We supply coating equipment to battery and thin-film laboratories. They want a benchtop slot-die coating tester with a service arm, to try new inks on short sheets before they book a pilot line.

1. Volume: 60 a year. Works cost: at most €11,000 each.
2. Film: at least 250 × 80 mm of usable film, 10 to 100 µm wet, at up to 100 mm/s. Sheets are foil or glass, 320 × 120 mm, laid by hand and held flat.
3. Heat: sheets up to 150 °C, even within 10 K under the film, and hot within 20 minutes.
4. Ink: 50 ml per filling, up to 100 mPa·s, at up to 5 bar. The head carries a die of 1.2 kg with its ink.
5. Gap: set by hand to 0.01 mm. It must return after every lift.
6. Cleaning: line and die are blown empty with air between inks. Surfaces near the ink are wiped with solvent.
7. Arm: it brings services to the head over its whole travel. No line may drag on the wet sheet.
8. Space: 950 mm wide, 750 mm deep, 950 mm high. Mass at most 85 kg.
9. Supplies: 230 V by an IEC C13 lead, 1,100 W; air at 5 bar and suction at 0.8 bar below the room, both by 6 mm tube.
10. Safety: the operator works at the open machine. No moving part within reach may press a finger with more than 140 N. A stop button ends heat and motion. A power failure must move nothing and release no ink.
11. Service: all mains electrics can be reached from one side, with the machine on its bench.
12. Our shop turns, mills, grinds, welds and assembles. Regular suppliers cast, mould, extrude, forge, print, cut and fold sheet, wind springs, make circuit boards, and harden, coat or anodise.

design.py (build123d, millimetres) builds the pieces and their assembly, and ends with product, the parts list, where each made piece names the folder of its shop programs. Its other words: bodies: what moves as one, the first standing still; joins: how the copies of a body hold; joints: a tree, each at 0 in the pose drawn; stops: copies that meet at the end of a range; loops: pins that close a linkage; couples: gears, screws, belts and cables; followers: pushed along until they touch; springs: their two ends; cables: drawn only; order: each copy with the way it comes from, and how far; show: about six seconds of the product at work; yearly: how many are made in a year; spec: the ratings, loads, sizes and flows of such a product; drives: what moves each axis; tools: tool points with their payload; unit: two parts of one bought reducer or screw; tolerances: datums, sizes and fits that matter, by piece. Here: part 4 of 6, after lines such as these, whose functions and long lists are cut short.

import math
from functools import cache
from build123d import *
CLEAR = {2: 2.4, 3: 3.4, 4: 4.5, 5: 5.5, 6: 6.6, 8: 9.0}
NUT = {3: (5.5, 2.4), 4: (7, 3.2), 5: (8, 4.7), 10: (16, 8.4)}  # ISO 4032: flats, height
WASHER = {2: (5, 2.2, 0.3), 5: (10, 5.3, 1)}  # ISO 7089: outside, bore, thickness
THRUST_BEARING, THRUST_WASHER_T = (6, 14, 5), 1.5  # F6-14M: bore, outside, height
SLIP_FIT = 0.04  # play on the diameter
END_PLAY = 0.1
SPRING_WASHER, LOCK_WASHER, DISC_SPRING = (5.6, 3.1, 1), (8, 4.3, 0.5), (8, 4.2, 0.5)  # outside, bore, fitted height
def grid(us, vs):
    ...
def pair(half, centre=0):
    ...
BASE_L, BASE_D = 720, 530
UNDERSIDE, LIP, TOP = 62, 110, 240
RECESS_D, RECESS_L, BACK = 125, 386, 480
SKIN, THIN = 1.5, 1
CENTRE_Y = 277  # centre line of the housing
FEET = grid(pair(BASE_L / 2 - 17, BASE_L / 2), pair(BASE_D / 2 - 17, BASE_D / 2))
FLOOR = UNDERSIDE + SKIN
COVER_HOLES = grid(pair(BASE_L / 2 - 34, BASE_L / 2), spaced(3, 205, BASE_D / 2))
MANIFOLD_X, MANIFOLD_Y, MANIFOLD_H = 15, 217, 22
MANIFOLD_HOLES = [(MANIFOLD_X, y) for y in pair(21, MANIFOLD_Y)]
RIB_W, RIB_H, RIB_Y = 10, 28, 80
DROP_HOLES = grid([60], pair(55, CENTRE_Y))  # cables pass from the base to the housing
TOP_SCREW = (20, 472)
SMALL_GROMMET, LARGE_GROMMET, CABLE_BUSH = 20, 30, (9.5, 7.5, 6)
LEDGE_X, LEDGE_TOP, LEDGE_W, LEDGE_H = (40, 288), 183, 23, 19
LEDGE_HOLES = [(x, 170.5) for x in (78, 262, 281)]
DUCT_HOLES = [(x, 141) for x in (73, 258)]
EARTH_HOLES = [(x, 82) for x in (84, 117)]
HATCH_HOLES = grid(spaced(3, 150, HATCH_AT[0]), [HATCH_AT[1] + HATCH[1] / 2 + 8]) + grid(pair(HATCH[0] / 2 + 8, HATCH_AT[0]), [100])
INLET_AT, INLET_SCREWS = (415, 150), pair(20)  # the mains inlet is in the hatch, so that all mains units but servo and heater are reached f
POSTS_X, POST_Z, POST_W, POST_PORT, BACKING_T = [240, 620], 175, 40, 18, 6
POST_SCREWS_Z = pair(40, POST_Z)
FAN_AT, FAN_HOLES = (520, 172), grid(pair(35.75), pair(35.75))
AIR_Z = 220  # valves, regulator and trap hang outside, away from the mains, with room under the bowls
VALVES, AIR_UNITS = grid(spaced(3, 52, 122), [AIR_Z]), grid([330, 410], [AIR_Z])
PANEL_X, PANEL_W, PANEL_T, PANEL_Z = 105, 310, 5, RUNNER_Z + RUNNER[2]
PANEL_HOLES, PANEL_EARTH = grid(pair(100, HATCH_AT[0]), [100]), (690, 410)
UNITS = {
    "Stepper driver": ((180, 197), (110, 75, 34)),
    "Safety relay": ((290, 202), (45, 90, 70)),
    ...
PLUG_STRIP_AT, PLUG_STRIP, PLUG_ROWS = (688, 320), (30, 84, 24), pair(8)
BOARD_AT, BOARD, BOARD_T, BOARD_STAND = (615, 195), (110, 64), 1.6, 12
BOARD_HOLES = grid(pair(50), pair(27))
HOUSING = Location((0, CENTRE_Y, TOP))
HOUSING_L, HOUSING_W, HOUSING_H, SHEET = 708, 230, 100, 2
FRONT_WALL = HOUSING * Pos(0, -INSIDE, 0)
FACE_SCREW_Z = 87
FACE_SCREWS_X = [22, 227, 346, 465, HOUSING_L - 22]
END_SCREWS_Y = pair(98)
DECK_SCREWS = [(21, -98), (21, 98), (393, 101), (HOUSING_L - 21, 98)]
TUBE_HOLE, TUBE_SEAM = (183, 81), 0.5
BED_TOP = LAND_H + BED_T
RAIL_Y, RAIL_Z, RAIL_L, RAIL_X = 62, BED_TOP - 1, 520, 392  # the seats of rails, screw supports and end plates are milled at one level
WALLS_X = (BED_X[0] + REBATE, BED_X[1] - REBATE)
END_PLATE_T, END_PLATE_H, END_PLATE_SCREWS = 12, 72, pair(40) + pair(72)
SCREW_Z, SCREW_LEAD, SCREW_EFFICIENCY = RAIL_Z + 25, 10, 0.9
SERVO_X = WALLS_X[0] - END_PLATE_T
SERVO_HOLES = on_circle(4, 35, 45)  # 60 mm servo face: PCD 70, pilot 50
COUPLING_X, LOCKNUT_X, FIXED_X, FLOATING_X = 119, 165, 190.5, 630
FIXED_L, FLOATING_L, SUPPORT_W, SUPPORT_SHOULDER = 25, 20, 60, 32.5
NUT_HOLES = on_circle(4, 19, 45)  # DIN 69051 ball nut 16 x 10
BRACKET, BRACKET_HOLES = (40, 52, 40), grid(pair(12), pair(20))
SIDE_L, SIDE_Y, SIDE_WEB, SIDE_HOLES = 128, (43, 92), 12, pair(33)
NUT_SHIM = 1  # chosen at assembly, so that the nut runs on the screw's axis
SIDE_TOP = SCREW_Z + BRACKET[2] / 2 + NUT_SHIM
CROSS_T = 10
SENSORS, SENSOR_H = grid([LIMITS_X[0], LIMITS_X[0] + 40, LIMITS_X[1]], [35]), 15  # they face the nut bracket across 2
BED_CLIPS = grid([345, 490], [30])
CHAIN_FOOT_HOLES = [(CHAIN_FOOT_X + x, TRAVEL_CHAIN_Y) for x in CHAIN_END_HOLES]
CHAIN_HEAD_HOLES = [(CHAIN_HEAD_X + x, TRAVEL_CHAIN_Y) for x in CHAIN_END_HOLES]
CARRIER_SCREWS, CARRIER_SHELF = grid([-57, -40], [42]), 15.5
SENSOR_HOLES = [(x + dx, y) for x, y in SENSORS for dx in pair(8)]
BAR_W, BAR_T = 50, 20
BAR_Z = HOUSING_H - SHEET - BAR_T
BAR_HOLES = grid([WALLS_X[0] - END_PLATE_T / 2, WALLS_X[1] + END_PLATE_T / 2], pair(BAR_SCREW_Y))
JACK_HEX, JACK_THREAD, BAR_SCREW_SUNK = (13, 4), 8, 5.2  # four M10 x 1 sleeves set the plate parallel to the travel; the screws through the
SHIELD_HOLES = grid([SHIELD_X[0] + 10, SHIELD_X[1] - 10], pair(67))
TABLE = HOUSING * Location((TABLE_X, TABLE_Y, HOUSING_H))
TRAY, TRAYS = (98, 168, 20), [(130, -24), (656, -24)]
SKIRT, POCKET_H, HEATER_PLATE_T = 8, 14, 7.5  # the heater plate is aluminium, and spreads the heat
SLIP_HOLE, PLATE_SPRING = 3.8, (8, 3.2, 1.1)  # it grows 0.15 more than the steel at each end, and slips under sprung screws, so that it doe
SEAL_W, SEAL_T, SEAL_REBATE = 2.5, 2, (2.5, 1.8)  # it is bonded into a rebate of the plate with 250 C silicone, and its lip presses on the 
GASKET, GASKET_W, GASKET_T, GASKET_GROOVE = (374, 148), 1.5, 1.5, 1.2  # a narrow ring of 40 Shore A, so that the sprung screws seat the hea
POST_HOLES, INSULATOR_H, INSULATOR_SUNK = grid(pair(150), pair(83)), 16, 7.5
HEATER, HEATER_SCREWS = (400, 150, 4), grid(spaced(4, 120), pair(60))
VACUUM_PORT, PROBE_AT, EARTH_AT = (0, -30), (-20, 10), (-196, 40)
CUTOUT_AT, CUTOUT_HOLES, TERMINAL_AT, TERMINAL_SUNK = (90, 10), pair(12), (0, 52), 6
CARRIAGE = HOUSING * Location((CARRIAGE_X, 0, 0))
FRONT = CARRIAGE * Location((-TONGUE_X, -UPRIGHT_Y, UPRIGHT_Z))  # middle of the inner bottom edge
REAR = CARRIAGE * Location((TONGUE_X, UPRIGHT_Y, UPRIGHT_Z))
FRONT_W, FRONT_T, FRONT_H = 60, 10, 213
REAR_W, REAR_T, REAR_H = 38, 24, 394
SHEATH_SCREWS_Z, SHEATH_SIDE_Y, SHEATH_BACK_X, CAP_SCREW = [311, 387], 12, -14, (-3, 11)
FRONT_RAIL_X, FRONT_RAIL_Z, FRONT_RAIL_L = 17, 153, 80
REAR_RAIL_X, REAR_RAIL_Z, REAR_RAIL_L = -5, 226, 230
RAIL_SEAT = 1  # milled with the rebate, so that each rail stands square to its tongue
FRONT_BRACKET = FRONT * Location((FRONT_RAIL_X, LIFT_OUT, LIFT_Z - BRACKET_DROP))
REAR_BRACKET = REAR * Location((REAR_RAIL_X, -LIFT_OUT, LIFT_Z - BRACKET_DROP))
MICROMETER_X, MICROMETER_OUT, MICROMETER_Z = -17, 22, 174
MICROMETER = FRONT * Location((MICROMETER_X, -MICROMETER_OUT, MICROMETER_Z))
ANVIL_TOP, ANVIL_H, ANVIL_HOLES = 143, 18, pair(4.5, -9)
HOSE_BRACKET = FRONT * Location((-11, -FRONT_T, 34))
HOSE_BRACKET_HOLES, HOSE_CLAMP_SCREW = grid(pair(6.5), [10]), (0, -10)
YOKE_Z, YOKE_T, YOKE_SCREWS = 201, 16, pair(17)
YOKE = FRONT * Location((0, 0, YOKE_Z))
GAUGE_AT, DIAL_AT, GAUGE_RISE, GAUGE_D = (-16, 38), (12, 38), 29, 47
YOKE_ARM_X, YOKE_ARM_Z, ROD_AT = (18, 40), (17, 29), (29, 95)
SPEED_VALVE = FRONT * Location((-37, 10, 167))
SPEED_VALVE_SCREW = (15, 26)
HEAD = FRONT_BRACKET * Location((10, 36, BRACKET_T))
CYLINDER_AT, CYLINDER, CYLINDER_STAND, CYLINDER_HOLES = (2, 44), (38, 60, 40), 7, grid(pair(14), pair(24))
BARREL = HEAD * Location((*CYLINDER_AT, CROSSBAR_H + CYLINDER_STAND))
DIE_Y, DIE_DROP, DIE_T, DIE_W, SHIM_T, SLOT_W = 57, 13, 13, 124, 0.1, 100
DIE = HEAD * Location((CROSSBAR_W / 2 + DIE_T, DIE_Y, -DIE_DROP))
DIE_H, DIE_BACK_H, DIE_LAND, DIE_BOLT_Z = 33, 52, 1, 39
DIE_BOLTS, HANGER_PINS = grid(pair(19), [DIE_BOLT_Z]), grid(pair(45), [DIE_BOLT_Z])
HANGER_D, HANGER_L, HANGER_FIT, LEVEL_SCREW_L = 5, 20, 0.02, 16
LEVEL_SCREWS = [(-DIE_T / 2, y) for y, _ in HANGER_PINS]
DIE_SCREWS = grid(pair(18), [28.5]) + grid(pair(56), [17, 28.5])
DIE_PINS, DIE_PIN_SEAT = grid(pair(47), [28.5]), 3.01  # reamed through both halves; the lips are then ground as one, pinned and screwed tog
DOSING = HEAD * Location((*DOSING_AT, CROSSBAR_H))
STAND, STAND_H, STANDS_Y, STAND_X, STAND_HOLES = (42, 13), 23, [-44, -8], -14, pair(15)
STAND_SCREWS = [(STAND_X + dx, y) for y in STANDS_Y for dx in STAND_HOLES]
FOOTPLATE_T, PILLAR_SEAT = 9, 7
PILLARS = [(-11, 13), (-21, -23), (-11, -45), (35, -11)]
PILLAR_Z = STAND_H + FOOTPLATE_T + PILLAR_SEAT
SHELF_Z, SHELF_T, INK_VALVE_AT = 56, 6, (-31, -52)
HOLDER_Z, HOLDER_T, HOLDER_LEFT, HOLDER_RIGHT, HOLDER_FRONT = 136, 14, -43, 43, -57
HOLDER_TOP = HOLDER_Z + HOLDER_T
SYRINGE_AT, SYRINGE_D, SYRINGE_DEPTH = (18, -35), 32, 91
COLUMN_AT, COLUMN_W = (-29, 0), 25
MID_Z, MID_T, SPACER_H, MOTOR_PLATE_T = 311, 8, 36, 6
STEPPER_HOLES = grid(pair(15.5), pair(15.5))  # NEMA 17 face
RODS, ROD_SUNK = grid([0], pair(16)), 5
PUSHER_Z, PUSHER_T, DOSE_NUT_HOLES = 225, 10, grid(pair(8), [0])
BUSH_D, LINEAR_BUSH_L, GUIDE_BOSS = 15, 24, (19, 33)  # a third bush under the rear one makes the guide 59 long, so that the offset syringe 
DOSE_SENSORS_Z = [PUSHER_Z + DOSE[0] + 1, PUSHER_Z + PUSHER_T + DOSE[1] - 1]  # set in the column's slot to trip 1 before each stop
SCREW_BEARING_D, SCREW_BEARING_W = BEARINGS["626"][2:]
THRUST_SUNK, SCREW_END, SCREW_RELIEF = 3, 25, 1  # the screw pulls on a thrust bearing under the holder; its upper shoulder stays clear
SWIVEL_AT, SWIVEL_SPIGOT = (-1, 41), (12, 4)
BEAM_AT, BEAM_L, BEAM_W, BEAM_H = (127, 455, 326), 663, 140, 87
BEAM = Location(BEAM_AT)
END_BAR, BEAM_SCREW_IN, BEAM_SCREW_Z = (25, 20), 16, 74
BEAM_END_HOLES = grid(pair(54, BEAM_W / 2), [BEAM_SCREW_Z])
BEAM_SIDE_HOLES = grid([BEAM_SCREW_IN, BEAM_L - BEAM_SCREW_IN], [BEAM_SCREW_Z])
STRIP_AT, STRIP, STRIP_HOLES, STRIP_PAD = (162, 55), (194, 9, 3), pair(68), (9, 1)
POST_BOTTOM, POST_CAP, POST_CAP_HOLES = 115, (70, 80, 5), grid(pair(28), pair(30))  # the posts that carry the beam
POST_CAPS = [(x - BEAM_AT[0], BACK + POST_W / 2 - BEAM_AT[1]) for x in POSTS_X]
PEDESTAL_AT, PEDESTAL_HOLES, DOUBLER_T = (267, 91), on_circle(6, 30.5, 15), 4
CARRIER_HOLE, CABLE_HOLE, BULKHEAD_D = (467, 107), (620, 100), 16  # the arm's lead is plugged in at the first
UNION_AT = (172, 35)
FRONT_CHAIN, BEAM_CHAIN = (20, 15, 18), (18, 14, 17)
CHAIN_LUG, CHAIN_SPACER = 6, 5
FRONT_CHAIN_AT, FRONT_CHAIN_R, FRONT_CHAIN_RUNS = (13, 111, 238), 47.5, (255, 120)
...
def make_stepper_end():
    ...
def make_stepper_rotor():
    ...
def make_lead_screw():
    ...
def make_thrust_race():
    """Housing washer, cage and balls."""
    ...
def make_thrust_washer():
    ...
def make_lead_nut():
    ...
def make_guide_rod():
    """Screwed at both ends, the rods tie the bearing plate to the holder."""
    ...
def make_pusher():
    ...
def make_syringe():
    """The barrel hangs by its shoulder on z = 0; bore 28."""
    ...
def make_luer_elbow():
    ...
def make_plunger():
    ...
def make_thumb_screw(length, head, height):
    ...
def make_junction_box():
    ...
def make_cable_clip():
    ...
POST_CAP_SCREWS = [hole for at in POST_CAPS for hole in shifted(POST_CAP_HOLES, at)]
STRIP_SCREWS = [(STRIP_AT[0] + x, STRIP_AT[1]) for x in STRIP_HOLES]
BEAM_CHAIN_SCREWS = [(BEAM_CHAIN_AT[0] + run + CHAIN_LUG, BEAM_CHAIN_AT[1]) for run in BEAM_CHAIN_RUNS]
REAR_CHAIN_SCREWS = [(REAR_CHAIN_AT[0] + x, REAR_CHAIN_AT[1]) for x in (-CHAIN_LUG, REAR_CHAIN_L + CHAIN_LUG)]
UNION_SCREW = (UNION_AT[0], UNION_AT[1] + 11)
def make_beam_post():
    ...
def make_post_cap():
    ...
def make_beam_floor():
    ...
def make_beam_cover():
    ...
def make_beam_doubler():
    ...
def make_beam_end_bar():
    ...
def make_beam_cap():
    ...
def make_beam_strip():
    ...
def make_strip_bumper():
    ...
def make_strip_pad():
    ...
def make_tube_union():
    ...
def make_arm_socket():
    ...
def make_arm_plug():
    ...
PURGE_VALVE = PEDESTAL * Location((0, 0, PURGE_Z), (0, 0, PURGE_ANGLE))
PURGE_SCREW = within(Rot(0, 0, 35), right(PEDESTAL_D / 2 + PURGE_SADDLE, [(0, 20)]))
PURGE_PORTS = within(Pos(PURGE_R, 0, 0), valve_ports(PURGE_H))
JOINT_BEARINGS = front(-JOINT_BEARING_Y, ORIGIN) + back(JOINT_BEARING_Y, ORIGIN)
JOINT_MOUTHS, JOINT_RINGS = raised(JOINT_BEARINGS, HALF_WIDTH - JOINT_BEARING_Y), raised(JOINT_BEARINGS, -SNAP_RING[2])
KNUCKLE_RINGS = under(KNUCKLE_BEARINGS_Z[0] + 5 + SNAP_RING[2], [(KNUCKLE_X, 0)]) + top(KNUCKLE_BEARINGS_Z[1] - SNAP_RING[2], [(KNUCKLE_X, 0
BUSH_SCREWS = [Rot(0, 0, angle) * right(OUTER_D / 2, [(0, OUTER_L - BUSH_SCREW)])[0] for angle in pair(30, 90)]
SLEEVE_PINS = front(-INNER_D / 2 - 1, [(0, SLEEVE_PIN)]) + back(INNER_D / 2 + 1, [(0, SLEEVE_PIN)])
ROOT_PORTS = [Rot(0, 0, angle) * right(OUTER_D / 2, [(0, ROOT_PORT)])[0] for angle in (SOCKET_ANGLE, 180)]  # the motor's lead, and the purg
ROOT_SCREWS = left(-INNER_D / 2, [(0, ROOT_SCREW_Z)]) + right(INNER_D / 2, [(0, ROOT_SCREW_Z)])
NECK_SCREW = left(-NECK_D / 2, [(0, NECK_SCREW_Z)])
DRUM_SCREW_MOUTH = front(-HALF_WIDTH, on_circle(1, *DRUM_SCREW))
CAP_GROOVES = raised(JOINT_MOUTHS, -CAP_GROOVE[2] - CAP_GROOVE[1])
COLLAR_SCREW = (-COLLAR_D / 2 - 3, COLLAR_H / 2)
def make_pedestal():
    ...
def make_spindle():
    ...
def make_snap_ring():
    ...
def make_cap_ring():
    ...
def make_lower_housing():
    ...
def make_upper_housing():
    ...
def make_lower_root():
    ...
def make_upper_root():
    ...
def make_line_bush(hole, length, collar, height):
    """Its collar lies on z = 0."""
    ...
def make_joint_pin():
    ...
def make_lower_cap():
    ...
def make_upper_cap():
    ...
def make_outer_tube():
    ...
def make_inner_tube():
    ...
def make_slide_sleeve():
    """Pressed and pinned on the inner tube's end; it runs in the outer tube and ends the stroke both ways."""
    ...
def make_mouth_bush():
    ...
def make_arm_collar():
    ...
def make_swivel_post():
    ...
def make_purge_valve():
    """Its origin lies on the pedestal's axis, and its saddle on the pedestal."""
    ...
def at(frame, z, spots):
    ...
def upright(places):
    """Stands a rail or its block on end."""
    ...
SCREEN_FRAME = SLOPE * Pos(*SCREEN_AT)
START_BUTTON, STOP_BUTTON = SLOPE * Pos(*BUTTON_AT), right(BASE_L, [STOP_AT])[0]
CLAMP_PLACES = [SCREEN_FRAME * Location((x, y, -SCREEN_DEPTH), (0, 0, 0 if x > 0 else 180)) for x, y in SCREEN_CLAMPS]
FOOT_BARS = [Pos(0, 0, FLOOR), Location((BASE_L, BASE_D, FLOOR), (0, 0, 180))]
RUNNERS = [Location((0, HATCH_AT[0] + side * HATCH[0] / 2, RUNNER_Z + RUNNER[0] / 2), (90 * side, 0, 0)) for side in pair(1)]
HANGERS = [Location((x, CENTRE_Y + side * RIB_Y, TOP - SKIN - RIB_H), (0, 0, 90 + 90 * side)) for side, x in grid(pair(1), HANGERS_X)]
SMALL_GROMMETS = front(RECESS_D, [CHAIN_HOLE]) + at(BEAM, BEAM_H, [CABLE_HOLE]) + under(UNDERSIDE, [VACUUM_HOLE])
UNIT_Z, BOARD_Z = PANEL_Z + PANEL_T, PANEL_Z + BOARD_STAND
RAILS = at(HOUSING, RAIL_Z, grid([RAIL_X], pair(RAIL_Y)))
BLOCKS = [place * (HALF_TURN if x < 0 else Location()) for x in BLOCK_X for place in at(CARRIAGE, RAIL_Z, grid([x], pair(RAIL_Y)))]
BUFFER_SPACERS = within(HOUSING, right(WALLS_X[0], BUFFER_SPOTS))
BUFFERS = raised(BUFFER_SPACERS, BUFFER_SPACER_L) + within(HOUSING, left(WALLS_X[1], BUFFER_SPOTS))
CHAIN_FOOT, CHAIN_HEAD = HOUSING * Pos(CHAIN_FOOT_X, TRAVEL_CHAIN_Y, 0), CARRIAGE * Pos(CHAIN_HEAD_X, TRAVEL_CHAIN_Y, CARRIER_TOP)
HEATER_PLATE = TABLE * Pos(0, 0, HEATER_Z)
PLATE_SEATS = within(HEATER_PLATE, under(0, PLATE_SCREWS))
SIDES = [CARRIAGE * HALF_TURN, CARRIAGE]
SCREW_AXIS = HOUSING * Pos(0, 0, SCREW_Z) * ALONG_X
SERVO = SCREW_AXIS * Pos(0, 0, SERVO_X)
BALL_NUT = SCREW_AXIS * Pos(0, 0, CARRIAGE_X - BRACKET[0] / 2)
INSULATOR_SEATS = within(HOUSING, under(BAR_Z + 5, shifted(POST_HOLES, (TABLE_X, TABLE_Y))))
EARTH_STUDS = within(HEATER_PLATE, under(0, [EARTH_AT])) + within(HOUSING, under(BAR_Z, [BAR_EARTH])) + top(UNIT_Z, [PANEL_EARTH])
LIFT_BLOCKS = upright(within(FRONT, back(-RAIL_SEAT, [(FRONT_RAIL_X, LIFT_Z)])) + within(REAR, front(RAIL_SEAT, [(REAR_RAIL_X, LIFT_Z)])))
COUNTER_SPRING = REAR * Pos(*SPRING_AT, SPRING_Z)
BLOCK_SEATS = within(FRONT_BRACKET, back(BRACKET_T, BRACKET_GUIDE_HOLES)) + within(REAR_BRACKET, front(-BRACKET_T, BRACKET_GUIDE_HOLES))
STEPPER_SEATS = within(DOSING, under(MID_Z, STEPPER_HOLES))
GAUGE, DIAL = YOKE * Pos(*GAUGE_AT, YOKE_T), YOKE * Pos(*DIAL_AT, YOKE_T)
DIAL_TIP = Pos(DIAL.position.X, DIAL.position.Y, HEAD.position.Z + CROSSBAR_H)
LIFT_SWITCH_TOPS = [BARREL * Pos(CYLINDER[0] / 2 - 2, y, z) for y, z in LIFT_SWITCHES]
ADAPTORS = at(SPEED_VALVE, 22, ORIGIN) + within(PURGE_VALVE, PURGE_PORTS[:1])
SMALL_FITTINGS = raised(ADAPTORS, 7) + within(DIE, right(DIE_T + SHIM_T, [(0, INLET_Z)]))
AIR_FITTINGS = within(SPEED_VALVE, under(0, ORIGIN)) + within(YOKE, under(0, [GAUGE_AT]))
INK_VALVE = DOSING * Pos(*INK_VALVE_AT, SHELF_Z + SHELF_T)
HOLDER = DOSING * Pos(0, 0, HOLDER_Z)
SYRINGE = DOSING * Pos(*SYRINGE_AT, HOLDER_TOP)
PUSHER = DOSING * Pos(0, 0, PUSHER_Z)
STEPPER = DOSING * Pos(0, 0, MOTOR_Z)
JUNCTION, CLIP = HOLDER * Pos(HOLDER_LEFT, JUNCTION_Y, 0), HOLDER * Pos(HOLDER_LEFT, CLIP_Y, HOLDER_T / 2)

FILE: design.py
DOSE_SENSORS = [place * HALF_TURN for place in within(DOSING, back(COLUMN_AT[1] + COLUMN_W / 2, grid([COLUMN_AT[0]], DOSE_SENSORS_Z)))]
DOSE_BEARINGS = at(DOSING, HOLDER_TOP - SCREW_BEARING_W, ORIGIN) + at(DOSING, MID_Z, ORIGIN)
THRUST_SEAT = HOLDER * under(THRUST_SUNK, ORIGIN)[0]
END_BARS = [BEAM * Pos(SKIN, BEAM_W / 2, BEAM_SCREW_Z), BEAM * Pos(BEAM_L - SKIN, BEAM_W / 2, BEAM_SCREW_Z) * HALF_TURN]
CHAIN_SEATS = within(BEAM, under(0, BEAM_CHAIN_SCREWS[:1]) + top(BEAM_H, BEAM_CHAIN_SCREWS[1:]))
BULKHEAD = BEAM * Pos(*CARRIER_HOLE, BEAM_H)
SWIVEL_BEARINGS = [PEDESTAL * Pos(0, 0, z) for z in SWIVEL_BEARINGS_Z]
SHOULDER_BEARINGS, WRIST_BEARINGS = within(TURRET, JOINT_BEARINGS), within(WRIST, JOINT_BEARINGS)
KNUCKLE_BEARINGS = [WRIST * Pos(KNUCKLE_X, 0, z) for z in KNUCKLE_BEARINGS_Z]
ARM_BEARINGS = SHOULDER_BEARINGS + WRIST_BEARINGS + KNUCKLE_BEARINGS
SNAP_RINGS = within(TURRET, JOINT_RINGS) + within(WRIST, JOINT_RINGS + KNUCKLE_RINGS)
PIN_WASHERS, WASHER_T = raised(SHOULDER_BEARINGS + WRIST_BEARINGS, 5 + END_PLAY / 2) + raised(KNUCKLE_BEARINGS[1:], 5 + END_PLAY), 1.2
SPINDLE_END = within(PEDESTAL, under(SWIVEL_BEARINGS_Z[0] - END_PLAY, ORIGIN))
CAP_FACES = front(-HALF_WIDTH, ORIGIN) + back(HALF_WIDTH, ORIGIN)
OUTER_TUBE, INNER_TUBE = ARM * Pos(0, 0, ROOT_L), ARM * Pos(0, 0, SLEEVE_END + BUSH_FLANGE)
ROOT_BUSHES, LINERS = within(ARM, ROOT_PORTS), at(INNER, UPPER_ROOT_L + UPPER_SPIGOT, UPPER_PORTS)
CAP_RINGS = [frame * place for frame in (TURRET, WRIST) for place in raised(CAP_GROOVES, CAP_GROOVE[1] / 2)]

# Screws and nuts by their job: standard, the body that they belong to, and the faces that they bear on.
FIXINGS = {
    "Foot nut": ("ISO4032 M10", "frame", under(FLOOR, FEET)),
    "Touch panel screw": ("ISO4762 M4x8", "frame", [place * under(-3, ORIGIN)[0] for place in CLAMP_PLACES]),
    "Mains inlet screw": ("ISO7380 M3x8", "frame", right(BASE_L + SKIN + 3, INLET_HOLES)),
    "Mains inlet nut": ("ISO4032 M3", "frame", left(BASE_L, INLET_HOLES)),
    "Fan screw": ("ISO7380 M4x35", "frame", back(BACK, shifted(FAN_HOLES, FAN_AT))),
    "Fan nut": ("ISO4032 M4", "frame", front(BACK - SKIN - 25, shifted(FAN_HOLES, FAN_AT))),
    "Air unit screw": ("ISO7380 M4x8", "frame", back(BACK + 2, AIR_UNIT_HOLES)),
    "Air unit nut": ("CLINCH M4", "frame", front(BACK - SKIN, AIR_UNIT_HOLES)),
    "Duct screw": ("ISO7380 M5x10", "frame", front(RECESS_D, DUCT_HOLES)),
    "Duct nut": ("ISO4032 M5", "frame", back(RECESS_D + 2 * SKIN, DUCT_HOLES)),
    "Earth bar screw": ("ISO7380 M4x8", "frame", top(LIP, EARTH_HOLES)),
    "Ledge screw": ("ISO7380 M4x8", "frame", front(RECESS_D - SKIN, LEDGE_HOLES)),
    "Ledge nut": ("ISO4032 M4", "frame", back(RECESS_D + SKIN, LEDGE_HOLES)),
    "Ledge clinch nut": ("CLINCH M3", "frame", under(LEDGE_TOP - SKIN, [FRONT_CHAIN_SCREW])),
    "Front chain screw": ("ISO7380 M3x6", "frame", top(LEDGE_TOP + 2, [FRONT_CHAIN_SCREW]) + at(CHAIN_END, 2, ORIGIN)),
    "Chain bracket screw": ("ISO7380 M4x8", "frame", CHAIN_BRACKET_SCREWS),
    "Hatch nut": ("CLINCH M4", "frame", left(BASE_L - SKIN, HATCH_HOLES)),
    "Hatch screw": ("ISO7380 M4x6", "frame", right(BASE_L + SKIN, HATCH_HOLES + PANEL_HOLES)),
    "Bed clip screw": ("ISO7380 M3x6", "frame", at(HOUSING, BED_TOP + 2, BED_CLIPS)),
    "Top screw": ("ISO7380 M3x6", "frame", top(TOP, [TOP_SCREW])),
    "Top nut": ("ISO4032 M3", "frame", under(TOP - SKIN, [TOP_SCREW])),
    "Vacuum inlet screw": ("ISO4762 M4x20", "frame", under(FLOOR - MANIFOLD_H + 7, MANIFOLD_HOLES)),
    "Unit screw": ("ISO4762 M4x8", "frame", top(UNIT_Z + 2, UNIT_HOLES)),
    "Board standoff": ("STANDOFF M3x12", "frame", top(PANEL_Z, shifted(BOARD_HOLES, BOARD_AT))),
    "Board screw": ("ISO4762 M3x6", "frame", top(BOARD_Z + BOARD_T, shifted(BOARD_HOLES, BOARD_AT))),
    "Bottom cover screw": ("ISO7380 M4x8", "frame", under(UNDERSIDE, COVER_HOLES)),
    "Bed screw": ("ISO4762 M5x12", "frame", at(HOUSING, BED_TOP - 5.5, BED_HOLES)),
    "Chain foot nut": ("CLINCH M3", "frame", within(HOUSING, under(-SKIN, CHAIN_FOOT_HOLES))),
    "Chain foot screw": ("ISO7380 M3x6", "frame", at(HOUSING, SKIN, CHAIN_FOOT_HOLES)),
    "Chain head nut": ("CLINCH M3", "carriage", within(CARRIAGE, under(CARRIER_TOP - SKIN, CHAIN_HEAD_HOLES))),
    "Chain head screw": ("ISO7380 M3x6", "carriage", at(CARRIAGE, CARRIER_TOP + SKIN, CHAIN_HEAD_HOLES)),
    "Carrier screw": ("ISO7380 M3x6", "carriage", within(CARRIAGE, front(-SIDE_Y[1] - SKIN, CARRIER_SCREWS))),
    "Rail screw": ("ISO4762 M4x16", "frame", at(HOUSING, RAIL_Z + 15 - 5.3, RAIL_SCREWS)),
    "Travel sensor screw": ("ISO4762 M3x20", "frame", at(HOUSING, BED_TOP + SENSOR_H, SENSOR_HOLES)),
    "Support screw": ("ISO4762 M5x40", "frame", at(HOUSING, RAIL_Z + SUPPORT_SHOULDER, SUPPORT_HOLES)),
    "End plate screw": ("ISO4762 M5x20", "frame", within(HOUSING, left(SERVO_X, BED_END_HOLES) + right(WALLS_X[1] + END_PLATE_T, BED_END_HOLES))),
    "Servo screw": ("ISO4762 M5x16", "frame", within(SERVO, under(-7, SERVO_HOLES))),
    "Ball nut screw": ("ISO4762 M5x20", "carriage", within(BALL_NUT, under(-10, NUT_HOLES))),
    "Block screw": ("ISO4762 M4x16", "carriage", [place for side in SIDES for place in at(side, SIDE_TOP - 6, SIDE_BLOCK_HOLES)]),
    "Carriage screw": ("ISO4762 M5x20", "carriage", at(CARRIAGE, SIDE_TOP + CROSS_T, CROSS_HOLES)),
    "Plate screw": ("ISO4762 M3x12", "frame", raised(PLATE_SEATS, PLATE_SPRING[2])),
    "Heater screw": ("ISO7380 M3x8", "frame", within(HEATER_PLATE, under(-HEATER[2], HEATER_SCREWS))),
    "Cut-out screw": ("ISO4762 M3x5", "frame", within(HEATER_PLATE, under(-1, CUTOUT_SCREWS))),
    "Terminal screw": ("ISO4762 M3x10", "frame", within(HEATER_PLATE, under(TERMINAL_SUNK - 12, [TERMINAL_AT]))),
    "Earth stud": ("ISO4762 M4x6", "frame", raised(EARTH_STUDS, LOCK_WASHER[2])),
    "Insulator screw, thread lock": ("ISO4762 M4x30", "frame", raised(INSULATOR_SEATS, DISC_SPRING[2])),
    "Shield screw": ("ISO7380 M3x6", "frame", within(HOUSING, under(BAR_Z - 1, SHIELD_HOLES))),
    "Bar screw": ("ISO4762 M5x30", "frame", at(HOUSING, BAR_Z + BAR_T - BAR_SCREW_SUNK, BAR_HOLES)),
    "Red panel screw": ("ISO7380 M4x8", "frame", within(HOUSING, front(-HOUSING_W / 2, grid(FACE_SCREWS_X, [FACE_SCREW_Z])) + back(HOUSING_W / 2, grid(FACE_SCREWS_X, [FACE_SCREW_Z]))
                                                        + left(0, grid(END_SCREWS_Y, [FACE_SCREW_Z])) + right(HOUSING_L, grid(END_SCREWS_Y, [FACE_SCREW_Z])))),
    "Deck screw": ("ISO7380 M4x8", "frame", at(HOUSING, HOUSING_H, DECK_SCREWS)),
    "Front upright screw": ("ISO4762 M5x16", "carriage", within(FRONT, front(5 - FRONT_T, UPRIGHT_HOLES))),
    "Rear upright screw": ("ISO4762 M5x35", "carriage", within(REAR, back(REAR_T, UPRIGHT_HOLES))),
    "Upright cover screw": ("ISO7380 M3x6", "carriage", within(REAR, left(-REAR_W / 2 - 1, SHEATH_SIDE))),
    "Upright back screw": ("ISO4762 M3x6", "carriage", within(REAR, back(REAR_T + 1, SHEATH_BACK))),
    "Lift rail screw": ("ISO4762 M3x10", "carriage", within(FRONT, back(5.5 - RAIL_SEAT, FRONT_RAIL_HOLES)) + within(REAR, front(RAIL_SEAT - 5.5, REAR_RAIL_HOLES))),
    "Anvil screw": ("ISO4762 M4x16", "carriage", within(FRONT, back(0, ANVIL_SCREWS))),
    "Yoke screw": ("ISO7380 M4x20", "carriage", within(FRONT, front(-FRONT_T, YOKE_HOLES))),
    "Dial set screw": ("ISO4026 M4x8", "carriage", within(YOKE, right(24, [(DIAL_AT[1], YOKE_T / 2)]))),
    "Rod screw, thread lock": ("ISO4762 M6x20", "carriage", at(YOKE, YOKE_ARM_Z[1] - 4, [ROD_AT])),
    "Speed valve screw": ("ISO4762 M3x8", "carriage", within(SPEED_VALVE, back(-7, [SPEED_VALVE_SCREW]))),
    "Hose bracket screw": ("ISO7380 M3x6", "carriage", within(HOSE_BRACKET, front(-SKIN, HOSE_BRACKET_HOLES))),
    "Hose clamp screw": ("ISO7380 M3x6", "carriage", at(HOSE_BRACKET, SKIN, [HOSE_CLAMP_SCREW])),
    "Lift block screw": ("ISO4762 M3x12", "head", raised(BLOCK_SEATS, SPRING_WASHER[2])),
    "Micrometer arm screw": ("ISO4762 M4x16", "head", ARM_SCREWS),
    "Crossbar screw": ("ISO4762 M5x20", "head", CROSSBAR_SCREWS),
    "Bonding screw": ("ISO4762 M4x8", "head", within(HEAD, BOND_SCREW)),
    "Crossbar end screw": ("ISO7380 M3x6", "head", within(HEAD, LIP_SCREW)),
    "Cylinder screw": ("ISO4762 M4x50", "head", at(BARREL, CYLINDER[2] - 5, CYLINDER_HOLES)),
    "Die screw": ("ISO4762 M4x25", "head", within(DIE, right(DIE_T + SHIM_T, DIE_SCREWS))),
    "Die bolt": ("ISO4762 M5x25", "head", within(DIE, right(WASHER[5][2], DIE_BOLTS))),
    "Die washer": ("ISO7089 M5", "head", within(DIE, right(0, DIE_BOLTS))),
    "Die levelling screw": ("ISO4017 M3x16", "head", at(DIE, DIE_BOLT_Z + HANGER_D / 2 + LEVEL_SCREW_L, LEVEL_SCREWS)),
    "Die levelling nut": ("ISO4032 M3", "head", at(DIE, DIE_BACK_H, LEVEL_SCREWS)),
    "Stand screw": ("ISO4762 M4x40", "head", at(DOSING, STAND_H + FOOTPLATE_T, STAND_SCREWS)),
    "Pillar foot screw": ("ISO4762 M4x20", "head", within(DOSING, under(STAND_H + 4.5, PILLARS))),
    "Pillar top screw": ("ISO4762 M4x16", "head", at(HOLDER, HOLDER_T - 5, PILLARS)),
    "Shelf set screw": ("ISO4026 M3x4", "head", within(DOSING * Pos(0, 0, SHELF_Z), SHELF_SET_SCREWS)),
    "Ink valve screw": ("ISO4762 M4x12", "head", within(INK_VALVE, under(-SHELF_T, ORIGIN))),
    "Holder side screw": ("ISO7380 M3x8", "head", within(HOLDER, left(HOLDER_LEFT - 2, HOLDER_SIDE_HOLES))),
    "Column foot screw": ("ISO4762 M5x25", "head", within(HOLDER, under(0, [COLUMN_AT]))),
    "Column top screw": ("ISO4762 M5x20", "head", at(DOSING, MID_Z + MID_T, [COLUMN_AT])),
    "Rod foot screw": ("ISO4762 M5x20", "head", within(HOLDER, under(0, RODS))),
    "Rod top screw": ("ISO4762 M5x12", "head", at(DOSING, MID_Z + MID_T, RODS)),
    "Swivel post screw": ("ISO4762 M6x25", "head", within(HOLDER, under(0, [SWIVEL_AT]))),
    "Dose sensor screw": ("ISO4762 M3x6", "head", raised(DOSE_SENSORS, 2.8)),
    "Stepper screw": ("ISO4762 M3x55", "head", raised(STEPPER_SEATS, SPRING_WASHER[2])),
    "Thrust nut": ("ISO7040 M6", "lead screw", raised([THRUST_SEAT], THRUST_BEARING[2])),  # it takes the end play out of the screw
    "Lead nut screw, thread lock": ("ISO4762 M3x10", "pusher", at(PUSHER, PUSHER_T + 3, DOSE_NUT_HOLES)),
    "Post screw": ("ISO4762 M6x10", "frame", back(BACK + 2, grid(POSTS_X, POST_SCREWS_Z))),
    "Beam floor screw": ("ISO4762 M5x8", "frame", at(BEAM, SKIN, POST_CAP_SCREWS)),
    "Floor clinch nut": ("CLINCH M3", "frame", within(BEAM, back(2 * SKIN, STRIP_SCREWS) + top(SKIN, BEAM_CHAIN_SCREWS[:1]))),
    "Cover clinch nut": ("CLINCH M3", "frame", within(BEAM, under(BEAM_H - SKIN, BEAM_CHAIN_SCREWS[1:] + REAR_CHAIN_SCREWS + [UNION_SCREW]))),
    "Beam cover screw": ("ISO7380 M4x10", "frame", within(BEAM, front(0, BEAM_SIDE_HOLES) + back(BEAM_W, BEAM_SIDE_HOLES))),
    "Beam cap screw": ("ISO7380 M4x8", "frame", within(BEAM, left(0, BEAM_END_HOLES) + right(BEAM_L, BEAM_END_HOLES))),
    "Strip screw": ("ISO7380 M3x10", "frame", within(BEAM, front(-STRIP[2] - STRIP_PAD[1], STRIP_SCREWS))),
    "Beam chain screw": ("ISO7380 M3x12", "frame", raised(CHAIN_SEATS, CHAIN_SPACER + 2)),
    "Rear chain screw": ("ISO7380 M3x6", "frame", at(BEAM, BEAM_H + 2, REAR_CHAIN_SCREWS)),
    "Union screw": ("ISO7380 M3x8", "frame", at(BEAM, BEAM_H + 3, [UNION_SCREW])),
    "Pedestal screw": ("ISO4762 M3x14", "frame", at(PEDESTAL, FLANGE_T, PEDESTAL_HOLES)),
    "Purge valve screw": ("ISO7380 M4x8", "frame", within(PURGE_VALVE, PURGE_SCREW)),
    "Spindle screw, thread lock": ("ISO7380 M8x12", "turret", raised(SPINDLE_END, 2)),
    "Neck set screw, thread lock": ("ISO4026 M4x12", "turret", within(TURRET, raised(NECK_SCREW, -SLIP_FIT / 2))),
    "Drum screw": ("ISO4762 M3x6", "turret", within(TURRET, raised(DRUM_SCREW_MOUTH, -4))),
    "Root screw": ("ISO4762 M3x6", "inner tube", within(INNER, raised(ROOT_SCREWS, NUT[3][1]))),
    "Root nut": ("ISO4032 M3", "inner tube", within(INNER, ROOT_SCREWS)),
    "Shoulder pin screw, thread lock": ("ISO7380 M5x10", "arm", raised(PIN_WASHERS[:2], WASHER_T)),
    "Wrist pin screw, thread lock": ("ISO7380 M5x10", "inner tube", raised(PIN_WASHERS[2:4], WASHER_T)),
    "Knuckle screw, thread lock": ("ISO7380 M5x10", "head", raised(PIN_WASHERS[4:], WASHER_T)),
    "Bush screw, thread lock": ("ISO4762 M2x3", "arm", within(OUTER_TUBE, raised(BUSH_SCREWS, WASHER[2][2]))),  # pegs: their tips keep the mouth bush in, and stay clear of the inner tube
    "Bush washer": ("ISO7089 M2", "arm", within(OUTER_TUBE, BUSH_SCREWS)),
    "Collar screw": ("ISO4762 M3x14", "arm", within(OUTER_TUBE, front(-5, [COLLAR_SCREW]))),
    "Collar nut": ("ISO4032 M3", "arm", within(OUTER_TUBE, back(5, [COLLAR_SCREW]))),
}


def fitted(name):
    standard, _, places = FIXINGS[name]
    return [place * make_fastener(standard) for place in places]


if __name__ == "__main__":
    assembly = Compound(children=[
        Location() * make_rear_panel(),  # Rear panel-1
        Location() * make_recess_panel(),  # Recess panel-1
        Location() * make_console_panel(),  # Console panel-1
        Pos(RECESS_L, 0, 0) * make_console_cheek(),  # Console cheek-1
        Location() * make_left_side(),  # Left side-1
        Pos(BASE_L - SKIN, 0, 0) * make_right_side(),  # Right side-1
        *[Pos(0, y, TOP) * make_base_rib() for y in pair(RIB_Y, CENTRE_Y)],  # Base rib
        *[place * make_cable_hanger() for place in HANGERS],  # Cable hanger
        *[place * make_foot_bar() for place in FOOT_BARS],  # Foot bar
        *[place * make_panel_runner() for place in RUNNERS],  # Panel runner
        *[Pos(x, BACK - SKIN, POST_Z) * make_backing_plate() for x in POSTS_X],  # Backing plate
        *[Pos(x, y, 0) * make_foot_pad() for x, y in FEET],  # Foot pad
        *[Pos(x, y, 0) * make_foot_stud() for x, y in FEET],  # Foot stud
        *[place * make_grommet(SMALL_GROMMET) for place in SMALL_GROMMETS],  # Small grommet
        *[place * make_grommet(LARGE_GROMMET) for place in top(TOP, DROP_HOLES)],  # Large grommet
        SCREEN_FRAME * make_touch_panel(),  # Touch panel-1
        SCREEN_FRAME * make_touch_glass(),  # Touch glass-1
        *[place * make_panel_clamp() for place in CLAMP_PLACES],  # Touch panel clamp
        START_BUTTON * make_switch_body(),  # Start switch-1
        START_BUTTON * make_button_bezel(),  # Start bezel-1
        START_BUTTON * make_button_cap(),  # Start cap-1
        STOP_BUTTON * make_switch_body(),  # Stop switch-1
        STOP_BUTTON * make_stop_cap(),  # Stop cap-1
        *[place * make_ring_nut(22) for place in (START_BUTTON, STOP_BUTTON)],  # Switch nut
        right(BASE_L + SKIN, [INLET_AT])[0] * make_mains_inlet(),  # Mains inlet-1
        front(BACK - SKIN, [FAN_AT])[0] * make_fan(),  # Fan-1

        Pos(AIR_UNITS[0][0], BACK, AIR_UNITS[0][1]) * make_air_unit(True),  # Filter regulator-1
        Pos(AIR_UNITS[1][0], BACK, AIR_UNITS[1][1]) * make_air_unit(False),  # Liquid trap-1
        Pos(MANIFOLD_X, MANIFOLD_Y, FLOOR) * make_vacuum_inlet(),  # Vacuum inlet-1
        Pos(DUCT_HOLES[0][0], RECESS_D + SKIN, DUCT_HOLES[0][1]) * make_cable_duct(),  # Cable duct-1
        Pos(*EARTH_HOLES[0], LIP - SKIN) * make_earth_bar(),  # Earth bar-1
        Pos(0, RECESS_D, LEDGE_TOP) * make_chain_ledge(),  # Chain ledge-1
        Pos(FRONT_CHAIN_AT) * make_front_chain(),  # Front chain-1
        CHAIN_END * make_chain_bracket(),  # Chain bracket-1
        Pos(BASE_L, 0, 0) * make_service_hatch(),  # Service hatch-1
        Pos(0, 0, UNDERSIDE) * make_bottom_cover(),  # Bottom cover-1
        Pos(0, 0, PANEL_Z) * make_electrical_panel(),  # Electrical panel-1
        Pos(*UNITS["Mains filter"][0], UNIT_Z) * make_unit("Mains filter"),  # Mains filter-1
        Pos(*UNITS["Terminal strip"][0], UNIT_Z) * make_unit("Terminal strip"),  # Terminal strip-1
        Pos(*UNITS["Contactor"][0], UNIT_Z) * make_unit("Contactor"),  # Contactor-1
        Pos(*UNITS["Solid-state relay"][0], UNIT_Z) * make_unit("Solid-state relay"),  # Solid-state relay-1
        Pos(*UNITS["Power supply"][0], UNIT_Z) * make_unit("Power supply"),  # Power supply-1
        Pos(*UNITS["Servo drive"][0], UNIT_Z) * make_unit("Servo drive"),  # Servo drive-1
        Pos(*UNITS["Controller"][0], UNIT_Z) * make_unit("Controller"),  # Controller-1
        Pos(*UNITS["Thermocouple module"][0], UNIT_Z) * make_unit("Thermocouple module"),  # Thermocouple module-1
        Pos(*UNITS["Stepper driver"][0], UNIT_Z) * make_unit("Stepper driver"),  # Stepper driver-1
        Pos(*UNITS["Safety relay"][0], UNIT_Z) * make_unit("Safety relay"),  # Safety relay-1
        Pos(*PLUG_STRIP_AT, UNIT_Z) * make_plug_strip(),  # Plug strip-1
        Pos(VALVES[0][0], BACK, AIR_Z) * make_air_valve(2, 42),  # Lift valve-1
        *[Pos(x, BACK, z) * make_air_valve() for x, z in VALVES[1:]],  # Air valve
        Pos(*BOARD_AT, BOARD_Z) * make_interface_board(),  # Interface board-1
        HOUSING * make_bed(),  # Bed-1
        HOUSING * Pos(SERVO_X, 0, 0) * make_motor_end_plate(),  # Motor end plate-1
        HOUSING * Pos(WALLS_X[1] + END_PLATE_T, 0, 0) * HALF_TURN * make_far_end_plate(),  # Far end plate-1
        *[place * make_levelling_sleeve() for place in at(HOUSING, END_PLATE_H, BAR_HOLES)],  # Levelling sleeve
        *[place * make_travel_rail() for place in RAILS],  # Travel rail
        *[place * make_travel_block() for place in BLOCKS],  # Travel block
        SERVO * make_servo(),  # Servo motor-1
        SERVO * make_servo_shaft(),  # Servo shaft-1
        SCREW_AXIS * Pos(0, 0, COUPLING_X) * make_safety_coupling(),  # Servo coupling-1
        SCREW_AXIS * make_ball_screw(),  # Ball screw-1
        BALL_NUT * make_ball_nut(),  # Ball nut-1
        HOUSING * Pos(FIXED_X, 0, RAIL_Z) * make_fixed_support(),  # Fixed support-1
        SCREW_AXIS * Pos(0, 0, FIXED_X) * make_fixed_rings(),  # Fixed support rings-1
        SCREW_AXIS * Pos(0, 0, LOCKNUT_X) * make_lock_nut(),  # Lock nut-1
        HOUSING * Pos(FLOATING_X, 0, RAIL_Z) * make_floating_support(),  # Floating support-1
        SCREW_AXIS * Pos(0, 0, FLOATING_X - 8) * make_ring(18, 10, 8),  # Floating support ring-1
        CARRIAGE * Pos(0, 0, SCREW_Z) * make_nut_bracket(),  # Nut bracket-1
        *[place * make_ring(10, CLEAR[5], NUT_SHIM) for place in at(CARRIAGE, SIDE_TOP - NUT_SHIM, BRACKET_HOLES)],  # Nut shim
        *[place * make_carriage_side() for place in SIDES],  # Carriage side
        CARRIAGE * Pos(0, 0, SIDE_TOP) * make_carriage_plate(),  # Carriage plate-1
        *[place * make_buffer() for place in BUFFERS],  # Buffer
        *[place * make_buffer_spacer() for place in BUFFER_SPACERS],  # Buffer spacer
        CARRIAGE * make_chain_carrier(),  # Chain carrier-1
        *[place * make_travel_chain_end() for place in (CHAIN_FOOT, CHAIN_HEAD)],  # Travel chain end
        *[place * make_travel_sensor() for place in at(HOUSING, BED_TOP, SENSORS)],  # Travel sensor
        HOUSING * Pos(0, 0, BAR_Z) * make_front_bar(),  # Front bar-1
        HOUSING * Pos(0, 0, BAR_Z) * make_rear_bar(),  # Rear bar-1
        FRONT_WALL * make_red_front(),  # Red front-1
        FRONT_WALL * back(-SHEET, [TUBE_HOLE])[0] * make_ring(*CABLE_BUSH),  # Cable bush-1
        HOUSING * Pos(0, HOUSING_W / 2, 0) * make_red_rear(),  # Red rear-1
        *[HOUSING * place * make_red_end() for place in (Location(), Pos(HOUSING_L, 0, 0) * HALF_TURN)],  # Red end
        HOUSING * Pos(0, 0, HOUSING_H - SHEET) * make_deck(),  # Deck-1
        *[place * make_tray() for place in at(HOUSING, HOUSING_H, TRAYS)],  # Drip tray
        TABLE * make_vacuum_plate(),  # Vacuum plate-1
        TABLE * Pos(0, 0, POCKET_H + GASKET_GROOVE - GASKET_T) * make_gasket(),  # Gasket-1
        HEATER_PLATE * make_heater_plate(),  # Heater plate-1
        *[place * make_ring(*PLATE_SPRING) for place in PLATE_SEATS],  # Plate spring
        HEATER_PLATE * make_heater(),  # Heater-1
        TABLE * Pos(0, 0, SEAL_REBATE[1] - SEAL_T) * make_plate_seal(),  # Plate seal-1
        HEATER_PLATE * under(0, [PROBE_AT])[0] * make_thermocouple(),  # Thermocouple-1
        HEATER_PLATE * under(0, [CUTOUT_AT])[0] * make_thermal_cutout(),  # Thermal cut-out-1
        HEATER_PLATE * under(0, [TERMINAL_AT])[0] * make_heater_terminal(),  # Heater terminal-1
        *[place * make_ring(*LOCK_WASHER) for place in EARTH_STUDS],  # Earth lock washer
        *[place * make_ring(*DISC_SPRING) for place in INSULATOR_SEATS],  # Disc spring
        HEATER_PLATE * under(0, [VACUUM_PORT])[0] * make_vacuum_elbow(),  # Vacuum elbow-1
        *[place * make_ring(12, CLEAR[5], INSULATOR_H) for place in at(HEATER_PLATE, -INSULATOR_H, POST_HOLES)],  # Insulator
        HOUSING * Pos(0, 0, BAR_Z) * make_heat_shield(),  # Heat shield-1
        FRONT * make_front_upright(),  # Front upright-1
        REAR * make_rear_upright(),  # Rear upright-1
        REAR * make_upright_cover(),  # Upright cover-1
        REAR * Pos(0, 0, REAR_H) * make_upright_cap(),  # Upright cap-1
        REAR * Pos(*CAP_SCREW, REAR_H + SHEET) * make_low_head_screw(),  # Upright cap screw-1
        FRONT * upright(back(-RAIL_SEAT, [(FRONT_RAIL_X, FRONT_RAIL_Z)]))[0] * make_lift_rail(FRONT_RAIL_L),  # Front lift rail-1
        REAR * upright(front(RAIL_SEAT, [(REAR_RAIL_X, REAR_RAIL_Z)]))[0] * make_lift_rail(REAR_RAIL_L),  # Rear lift rail-1
        LIFT_BLOCKS[0] * make_lift_block(),  # Front lift block-1
        LIFT_BLOCKS[1] * make_lift_block(),  # Rear lift block-1
        FRONT * Pos(MICROMETER_X, -FRONT_T, ANVIL_TOP) * make_anvil(),  # Anvil-1
        HOSE_BRACKET * make_hose_bracket(),  # Hose bracket-1
        HOSE_BRACKET * make_hose_clamp(),  # Hose clamp-1
        YOKE * make_yoke(),  # Yoke-1
        GAUGE * make_gauge_case(),  # Pressure gauge-1
        GAUGE * left(-8, [(0, GAUGE_RISE)])[0] * make_ring(GAUGE_D - 1, GAUGE_D - 5, 3),  # Gauge ring-1
        DIAL * make_dial_case(),  # Dial case-1
        DIAL * make_dial_bezel(),  # Dial bezel-1
        DIAL * make_dial_face(),  # Dial face-1
        DIAL_TIP * make_dial_plunger(),  # Dial plunger-1
        SPEED_VALVE * make_speed_valve(),  # Speed valve-1
        *[place * make_brass_adaptor() for place in ADAPTORS],  # Brass adaptor
        *[place * make_small_fitting() for place in SMALL_FITTINGS],  # Small fitting
        *[place * make_tube_fitting(4) for place in AIR_FITTINGS],  # Air fitting
        PURGE_VALVE * PURGE_PORTS[1] * make_tube_fitting(6),  # Tube fitting-1
        YOKE * Pos(*ROD_AT, YOKE_ARM_Z[0]) * make_cylinder_rod(),  # Cylinder rod-1
        BARREL * make_cylinder(),  # Lift cylinder-1
        *[place * make_lift_switch() for place in LIFT_SWITCH_TOPS],  # Lift switch
        *[place * make_ring(8, CLEAR[4], CYLINDER_STAND) for place in at(BARREL, -CYLINDER_STAND, CYLINDER_HOLES)],  # Cylinder spacer
        FRONT_BRACKET * make_front_lift_bracket(),  # Front lift bracket-1
        REAR_BRACKET * make_rear_lift_bracket(),  # Rear lift bracket-1
        *[place * make_spring_anchor() for place in within(REAR, UPPER_ANCHOR) + within(REAR_BRACKET, LOWER_ANCHOR)],  # Spring anchor
        COUNTER_SPRING * make_counter_spring(),  # Counter spring-1
        HEAD * make_crossbar(),  # Crossbar-1
        *[place * make_ring(*SPRING_WASHER) for place in STEPPER_SEATS + BLOCK_SEATS],  # Spring washer
        MICROMETER * make_micrometer_arm(),  # Micrometer arm-1
        MICROMETER * make_micrometer_sleeve(),  # Micrometer sleeve-1
        MICROMETER * Pos(0, 0, 1) * make_ring(15, 10, 6),  # Micrometer lock ring-1
        MICROMETER * make_micrometer_thimble(),  # Micrometer thimble-1
        MICROMETER * under(-10, ORIGIN)[0] * make_ring(13, 9.5, 4),  # Micrometer nut-1
        DIE * make_die_back(),  # Die back-1
        DIE * make_die_shim(),  # Die shim-1
        DIE * Pos(SHIM_T, 0, 0) * make_die_front(),  # Die front-1
        *[place * make_dowel(3, 12) for place in within(DIE, right(-6, DIE_PINS))],  # Die pin
        *[place * make_dowel(HANGER_D, HANGER_L) for place in within(DIE, right(-DIE_T - HANGER_L / 2, HANGER_PINS))],  # Hanger pin
        *[place * make_dosing_stand() for place in at(DOSING, 0, grid([STAND_X], STANDS_Y))],  # Dosing stand
        DOSING * Pos(0, 0, STAND_H) * make_dosing_foot_plate(),  # Dosing foot plate-1
        *[place * make_ring(15, CLEAR[4], PILLAR_SEAT) for place in at(DOSING, PILLAR_Z - PILLAR_SEAT, PILLARS)],  # Pillar seat
        *[place * make_pillar() for place in at(DOSING, PILLAR_Z, PILLARS)],  # Pillar
        DOSING * Pos(0, 0, SHELF_Z) * make_valve_shelf(),  # Valve shelf-1
        INK_VALVE * make_ink_valve(),  # Ink valve-1
        HOLDER * make_syringe_holder(),  # Syringe holder-1
        JUNCTION * make_junction_box(),  # Junction box-1
        *[place * make_cable_clip() for place in [CLIP, *[seat * ALONG_X for seat in at(HOUSING, BED_TOP, BED_CLIPS)]]],  # Cable clip
        DOSING * Pos(*COLUMN_AT, HOLDER_TOP) * make_dosing_column(),  # Dosing column-1
        *[place * make_slot_nut() for place in DOSE_SENSORS],  # Slot nut
        *[place * make_dose_sensor() for place in DOSE_SENSORS],  # Dose sensor
        DOSING * Pos(0, 0, MID_Z) * make_bearing_plate(),  # Bearing plate-1
        *[place * make_outer_ring("626") for place in DOSE_BEARINGS],  # Screw bearing outer
        *[place * make_inner_ring("626") for place in DOSE_BEARINGS],  # Screw bearing inner
        THRUST_SEAT * make_thrust_race(),  # Thrust bearing race-1
        THRUST_SEAT * make_thrust_washer(),  # Thrust bearing washer-1
        *[place * make_motor_spacer() for place in at(DOSING, MID_Z + MID_T, STEPPER_HOLES)],  # Motor spacer
        STEPPER * Pos(0, 0, -MOTOR_PLATE_T) * make_stepper_plate(),  # Stepper plate-1
        STEPPER * make_stepper_flange(),  # Stepper flange-1
        STEPPER * make_stepper_stator(),  # Stepper stator-1
        STEPPER * make_stepper_end(),  # Stepper end-1
        STEPPER * make_stepper_rotor(),  # Stepper rotor-1
        DOSING * Pos(0, 0, MID_Z + MID_T + 4) * make_coupling(16, 24, 6, 5),  # Stepper coupling-1
        DOSING * Pos(0, 0, HOLDER_TOP) * make_lead_screw(),  # Lead screw-1
        PUSHER * Pos(0, 0, PUSHER_T) * make_lead_nut(),  # Lead nut-1
        *[place * make_guide_rod() for place in at(DOSING, HOLDER_TOP, RODS)],  # Guide rod
        *[place * make_ring(BUSH_D, 8.06, LINEAR_BUSH_L) for place in at(PUSHER, 2, RODS) + at(PUSHER, -GUIDE_BOSS[1], RODS[1:])],  # Linear bush
        PUSHER * make_pusher(),  # Pusher-1
        SYRINGE * make_syringe(),  # Syringe barrel-1
        SYRINGE * make_luer_elbow(),  # Luer elbow-1
        HOLDER * make_syringe_saddle(),  # Syringe saddle-1
        *[place * make_thumb_screw(16, 10, 6) for place in within(HOLDER, front(SADDLE_FACE, SADDLE_HOLES))],  # Saddle screw
        SYRINGE * make_plunger(),  # Syringe plunger-1
        PUSHER * Pos(*SYRINGE_AT, PUSHER_T) * make_thumb_screw(PUSHER_T + 8, 15, 12),  # Plunger knob-1
        DOSING * Pos(*SWIVEL_AT, HOLDER_TOP) * make_swivel_post(),  # Swivel post-1
        *[Pos(x, BACK + POST_W / 2, POST_BOTTOM) * make_beam_post() for x in POSTS_X],  # Beam post
        *[place * make_post_cap() for place in at(BEAM, 0, POST_CAPS)],  # Post cap
        *[place * make_ring(POST_PORT, POST_PORT - 3, BACKING_T + SKIN + 2) for place in front(BACK + 2, grid(POSTS_X, [POST_Z]))],  # Post bush
        BEAM * make_beam_floor(),  # Beam floor-1
        *[place * make_beam_end_bar() for place in END_BARS],  # Beam end bar
        BEAM * make_beam_cover(),  # Beam cover-1
        PEDESTAL * Pos(0, 0, -SKIN) * make_beam_doubler(),  # Beam doubler-1
        *[BEAM * Pos(x, 0, 0) * make_beam_cap() for x in (0, BEAM_L - SKIN)],  # Beam cap
        BEAM * Pos(STRIP_AT[0], 0, STRIP_AT[1]) * make_beam_strip(),  # Beam strip-1
        *[place * make_strip_pad() for place in within(BEAM, front(-STRIP[2], STRIP_SCREWS))],  # Strip pad
        BEAM * back(-STRIP[2], shifted([STRIP_AT], (STRIP[0] / 2 - 5, 0)))[0] * make_strip_bumper(),  # Strip bumper-1
        BEAM * Pos(BEAM_CHAIN_AT) * make_beam_chain(),  # Beam chain-1
        *[place * make_ring(10, CLEAR[3], CHAIN_SPACER) for place in CHAIN_SEATS],  # Chain spacer
        BEAM * Pos(REAR_CHAIN_AT) * Pos(0, 0, BEAM_CHAIN[1] / 2) * make_rear_chain(),  # Rear chain-1
        BEAM * Pos(*UNION_AT, BEAM_H) * make_tube_union(),  # Tube union-1
        BULKHEAD * make_arm_socket(),  # Arm socket-1
        BULKHEAD * make_ring_nut(BULKHEAD_D),  # Arm socket nut-1
        BULKHEAD * make_arm_plug(),  # Arm plug-1
        PEDESTAL * make_pedestal(),  # Pedestal-1
        PURGE_VALVE * make_purge_valve(),  # Purge valve-1
        *[place * make_outer_ring("6804") for place in SWIVEL_BEARINGS],  # Swivel bearing outer
        *[place * make_inner_ring("6804") for place in SWIVEL_BEARINGS],  # Swivel bearing inner
        PEDESTAL * make_spindle(),  # Spindle-1
        SPINDLE_END[0] * make_ring(23, CLEAR[8], 2),  # Spindle washer-1
        TURRET * make_lower_housing(),  # Shoulder housing-1
        *[place * make_lower_cap() for place in within(TURRET, CAP_FACES)],  # Shoulder cap
        *[place * make_snap_ring() for place in SNAP_RINGS],  # Snap ring
        *[place * make_cap_ring() for place in CAP_RINGS],  # Cap ring
        *[place * make_outer_ring("6801") for place in ARM_BEARINGS],  # Arm bearing outer
        *[place * make_inner_ring("6801") for place in ARM_BEARINGS],  # Arm bearing inner
        *[place * Rot(90, 0, 0) * make_joint_pin() for place in (TURRET, WRIST)],  # Joint pin
        *[place * make_ring(14.5, 5.3, WASHER_T) for place in PIN_WASHERS],  # Pin washer
        ARM * make_lower_root(),  # Lower root-1
        *[place * make_line_bush(CABLE_BUSH[0], CABLE_BUSH[2], 11, 3) for place in ROOT_BUSHES],  # Root bush
        OUTER_TUBE * make_outer_tube(),  # Outer tube-1
        OUTER_TUBE * make_arm_collar(),  # Arm collar-1
        OUTER_TUBE * Pos(0, 0, OUTER_L) * make_mouth_bush(),  # Mouth bush-1
        ARM * Pos(0, 0, SLEEVE_END) * make_slide_sleeve(),  # Slide sleeve-1
        INNER_TUBE * make_inner_tube(),  # Inner tube-1
        *[place * make_dowel(3, SLEEVE_PIN_L) for place in within(INNER_TUBE, raised(SLEEVE_PINS, -SLEEVE_PIN_L))],  # Sleeve pin
        INNER * make_upper_root(),  # Upper root-1
        *[place * make_line_bush(UPPER_PORT_D, LINER_L, 8, 1.5) for place in LINERS],  # Port liner
        WRIST * make_upper_housing(),  # Wrist housing-1
        *[place * make_upper_cap() for place in within(WRIST, CAP_FACES)],  # Wrist cap
        *fitted("Foot nut"),  # Foot nut
        *fitted("Touch panel screw"),  # Touch panel screw
        *fitted("Mains inlet screw"),  # Mains inlet screw
        *fitted("Mains inlet nut"),  # Mains inlet nut
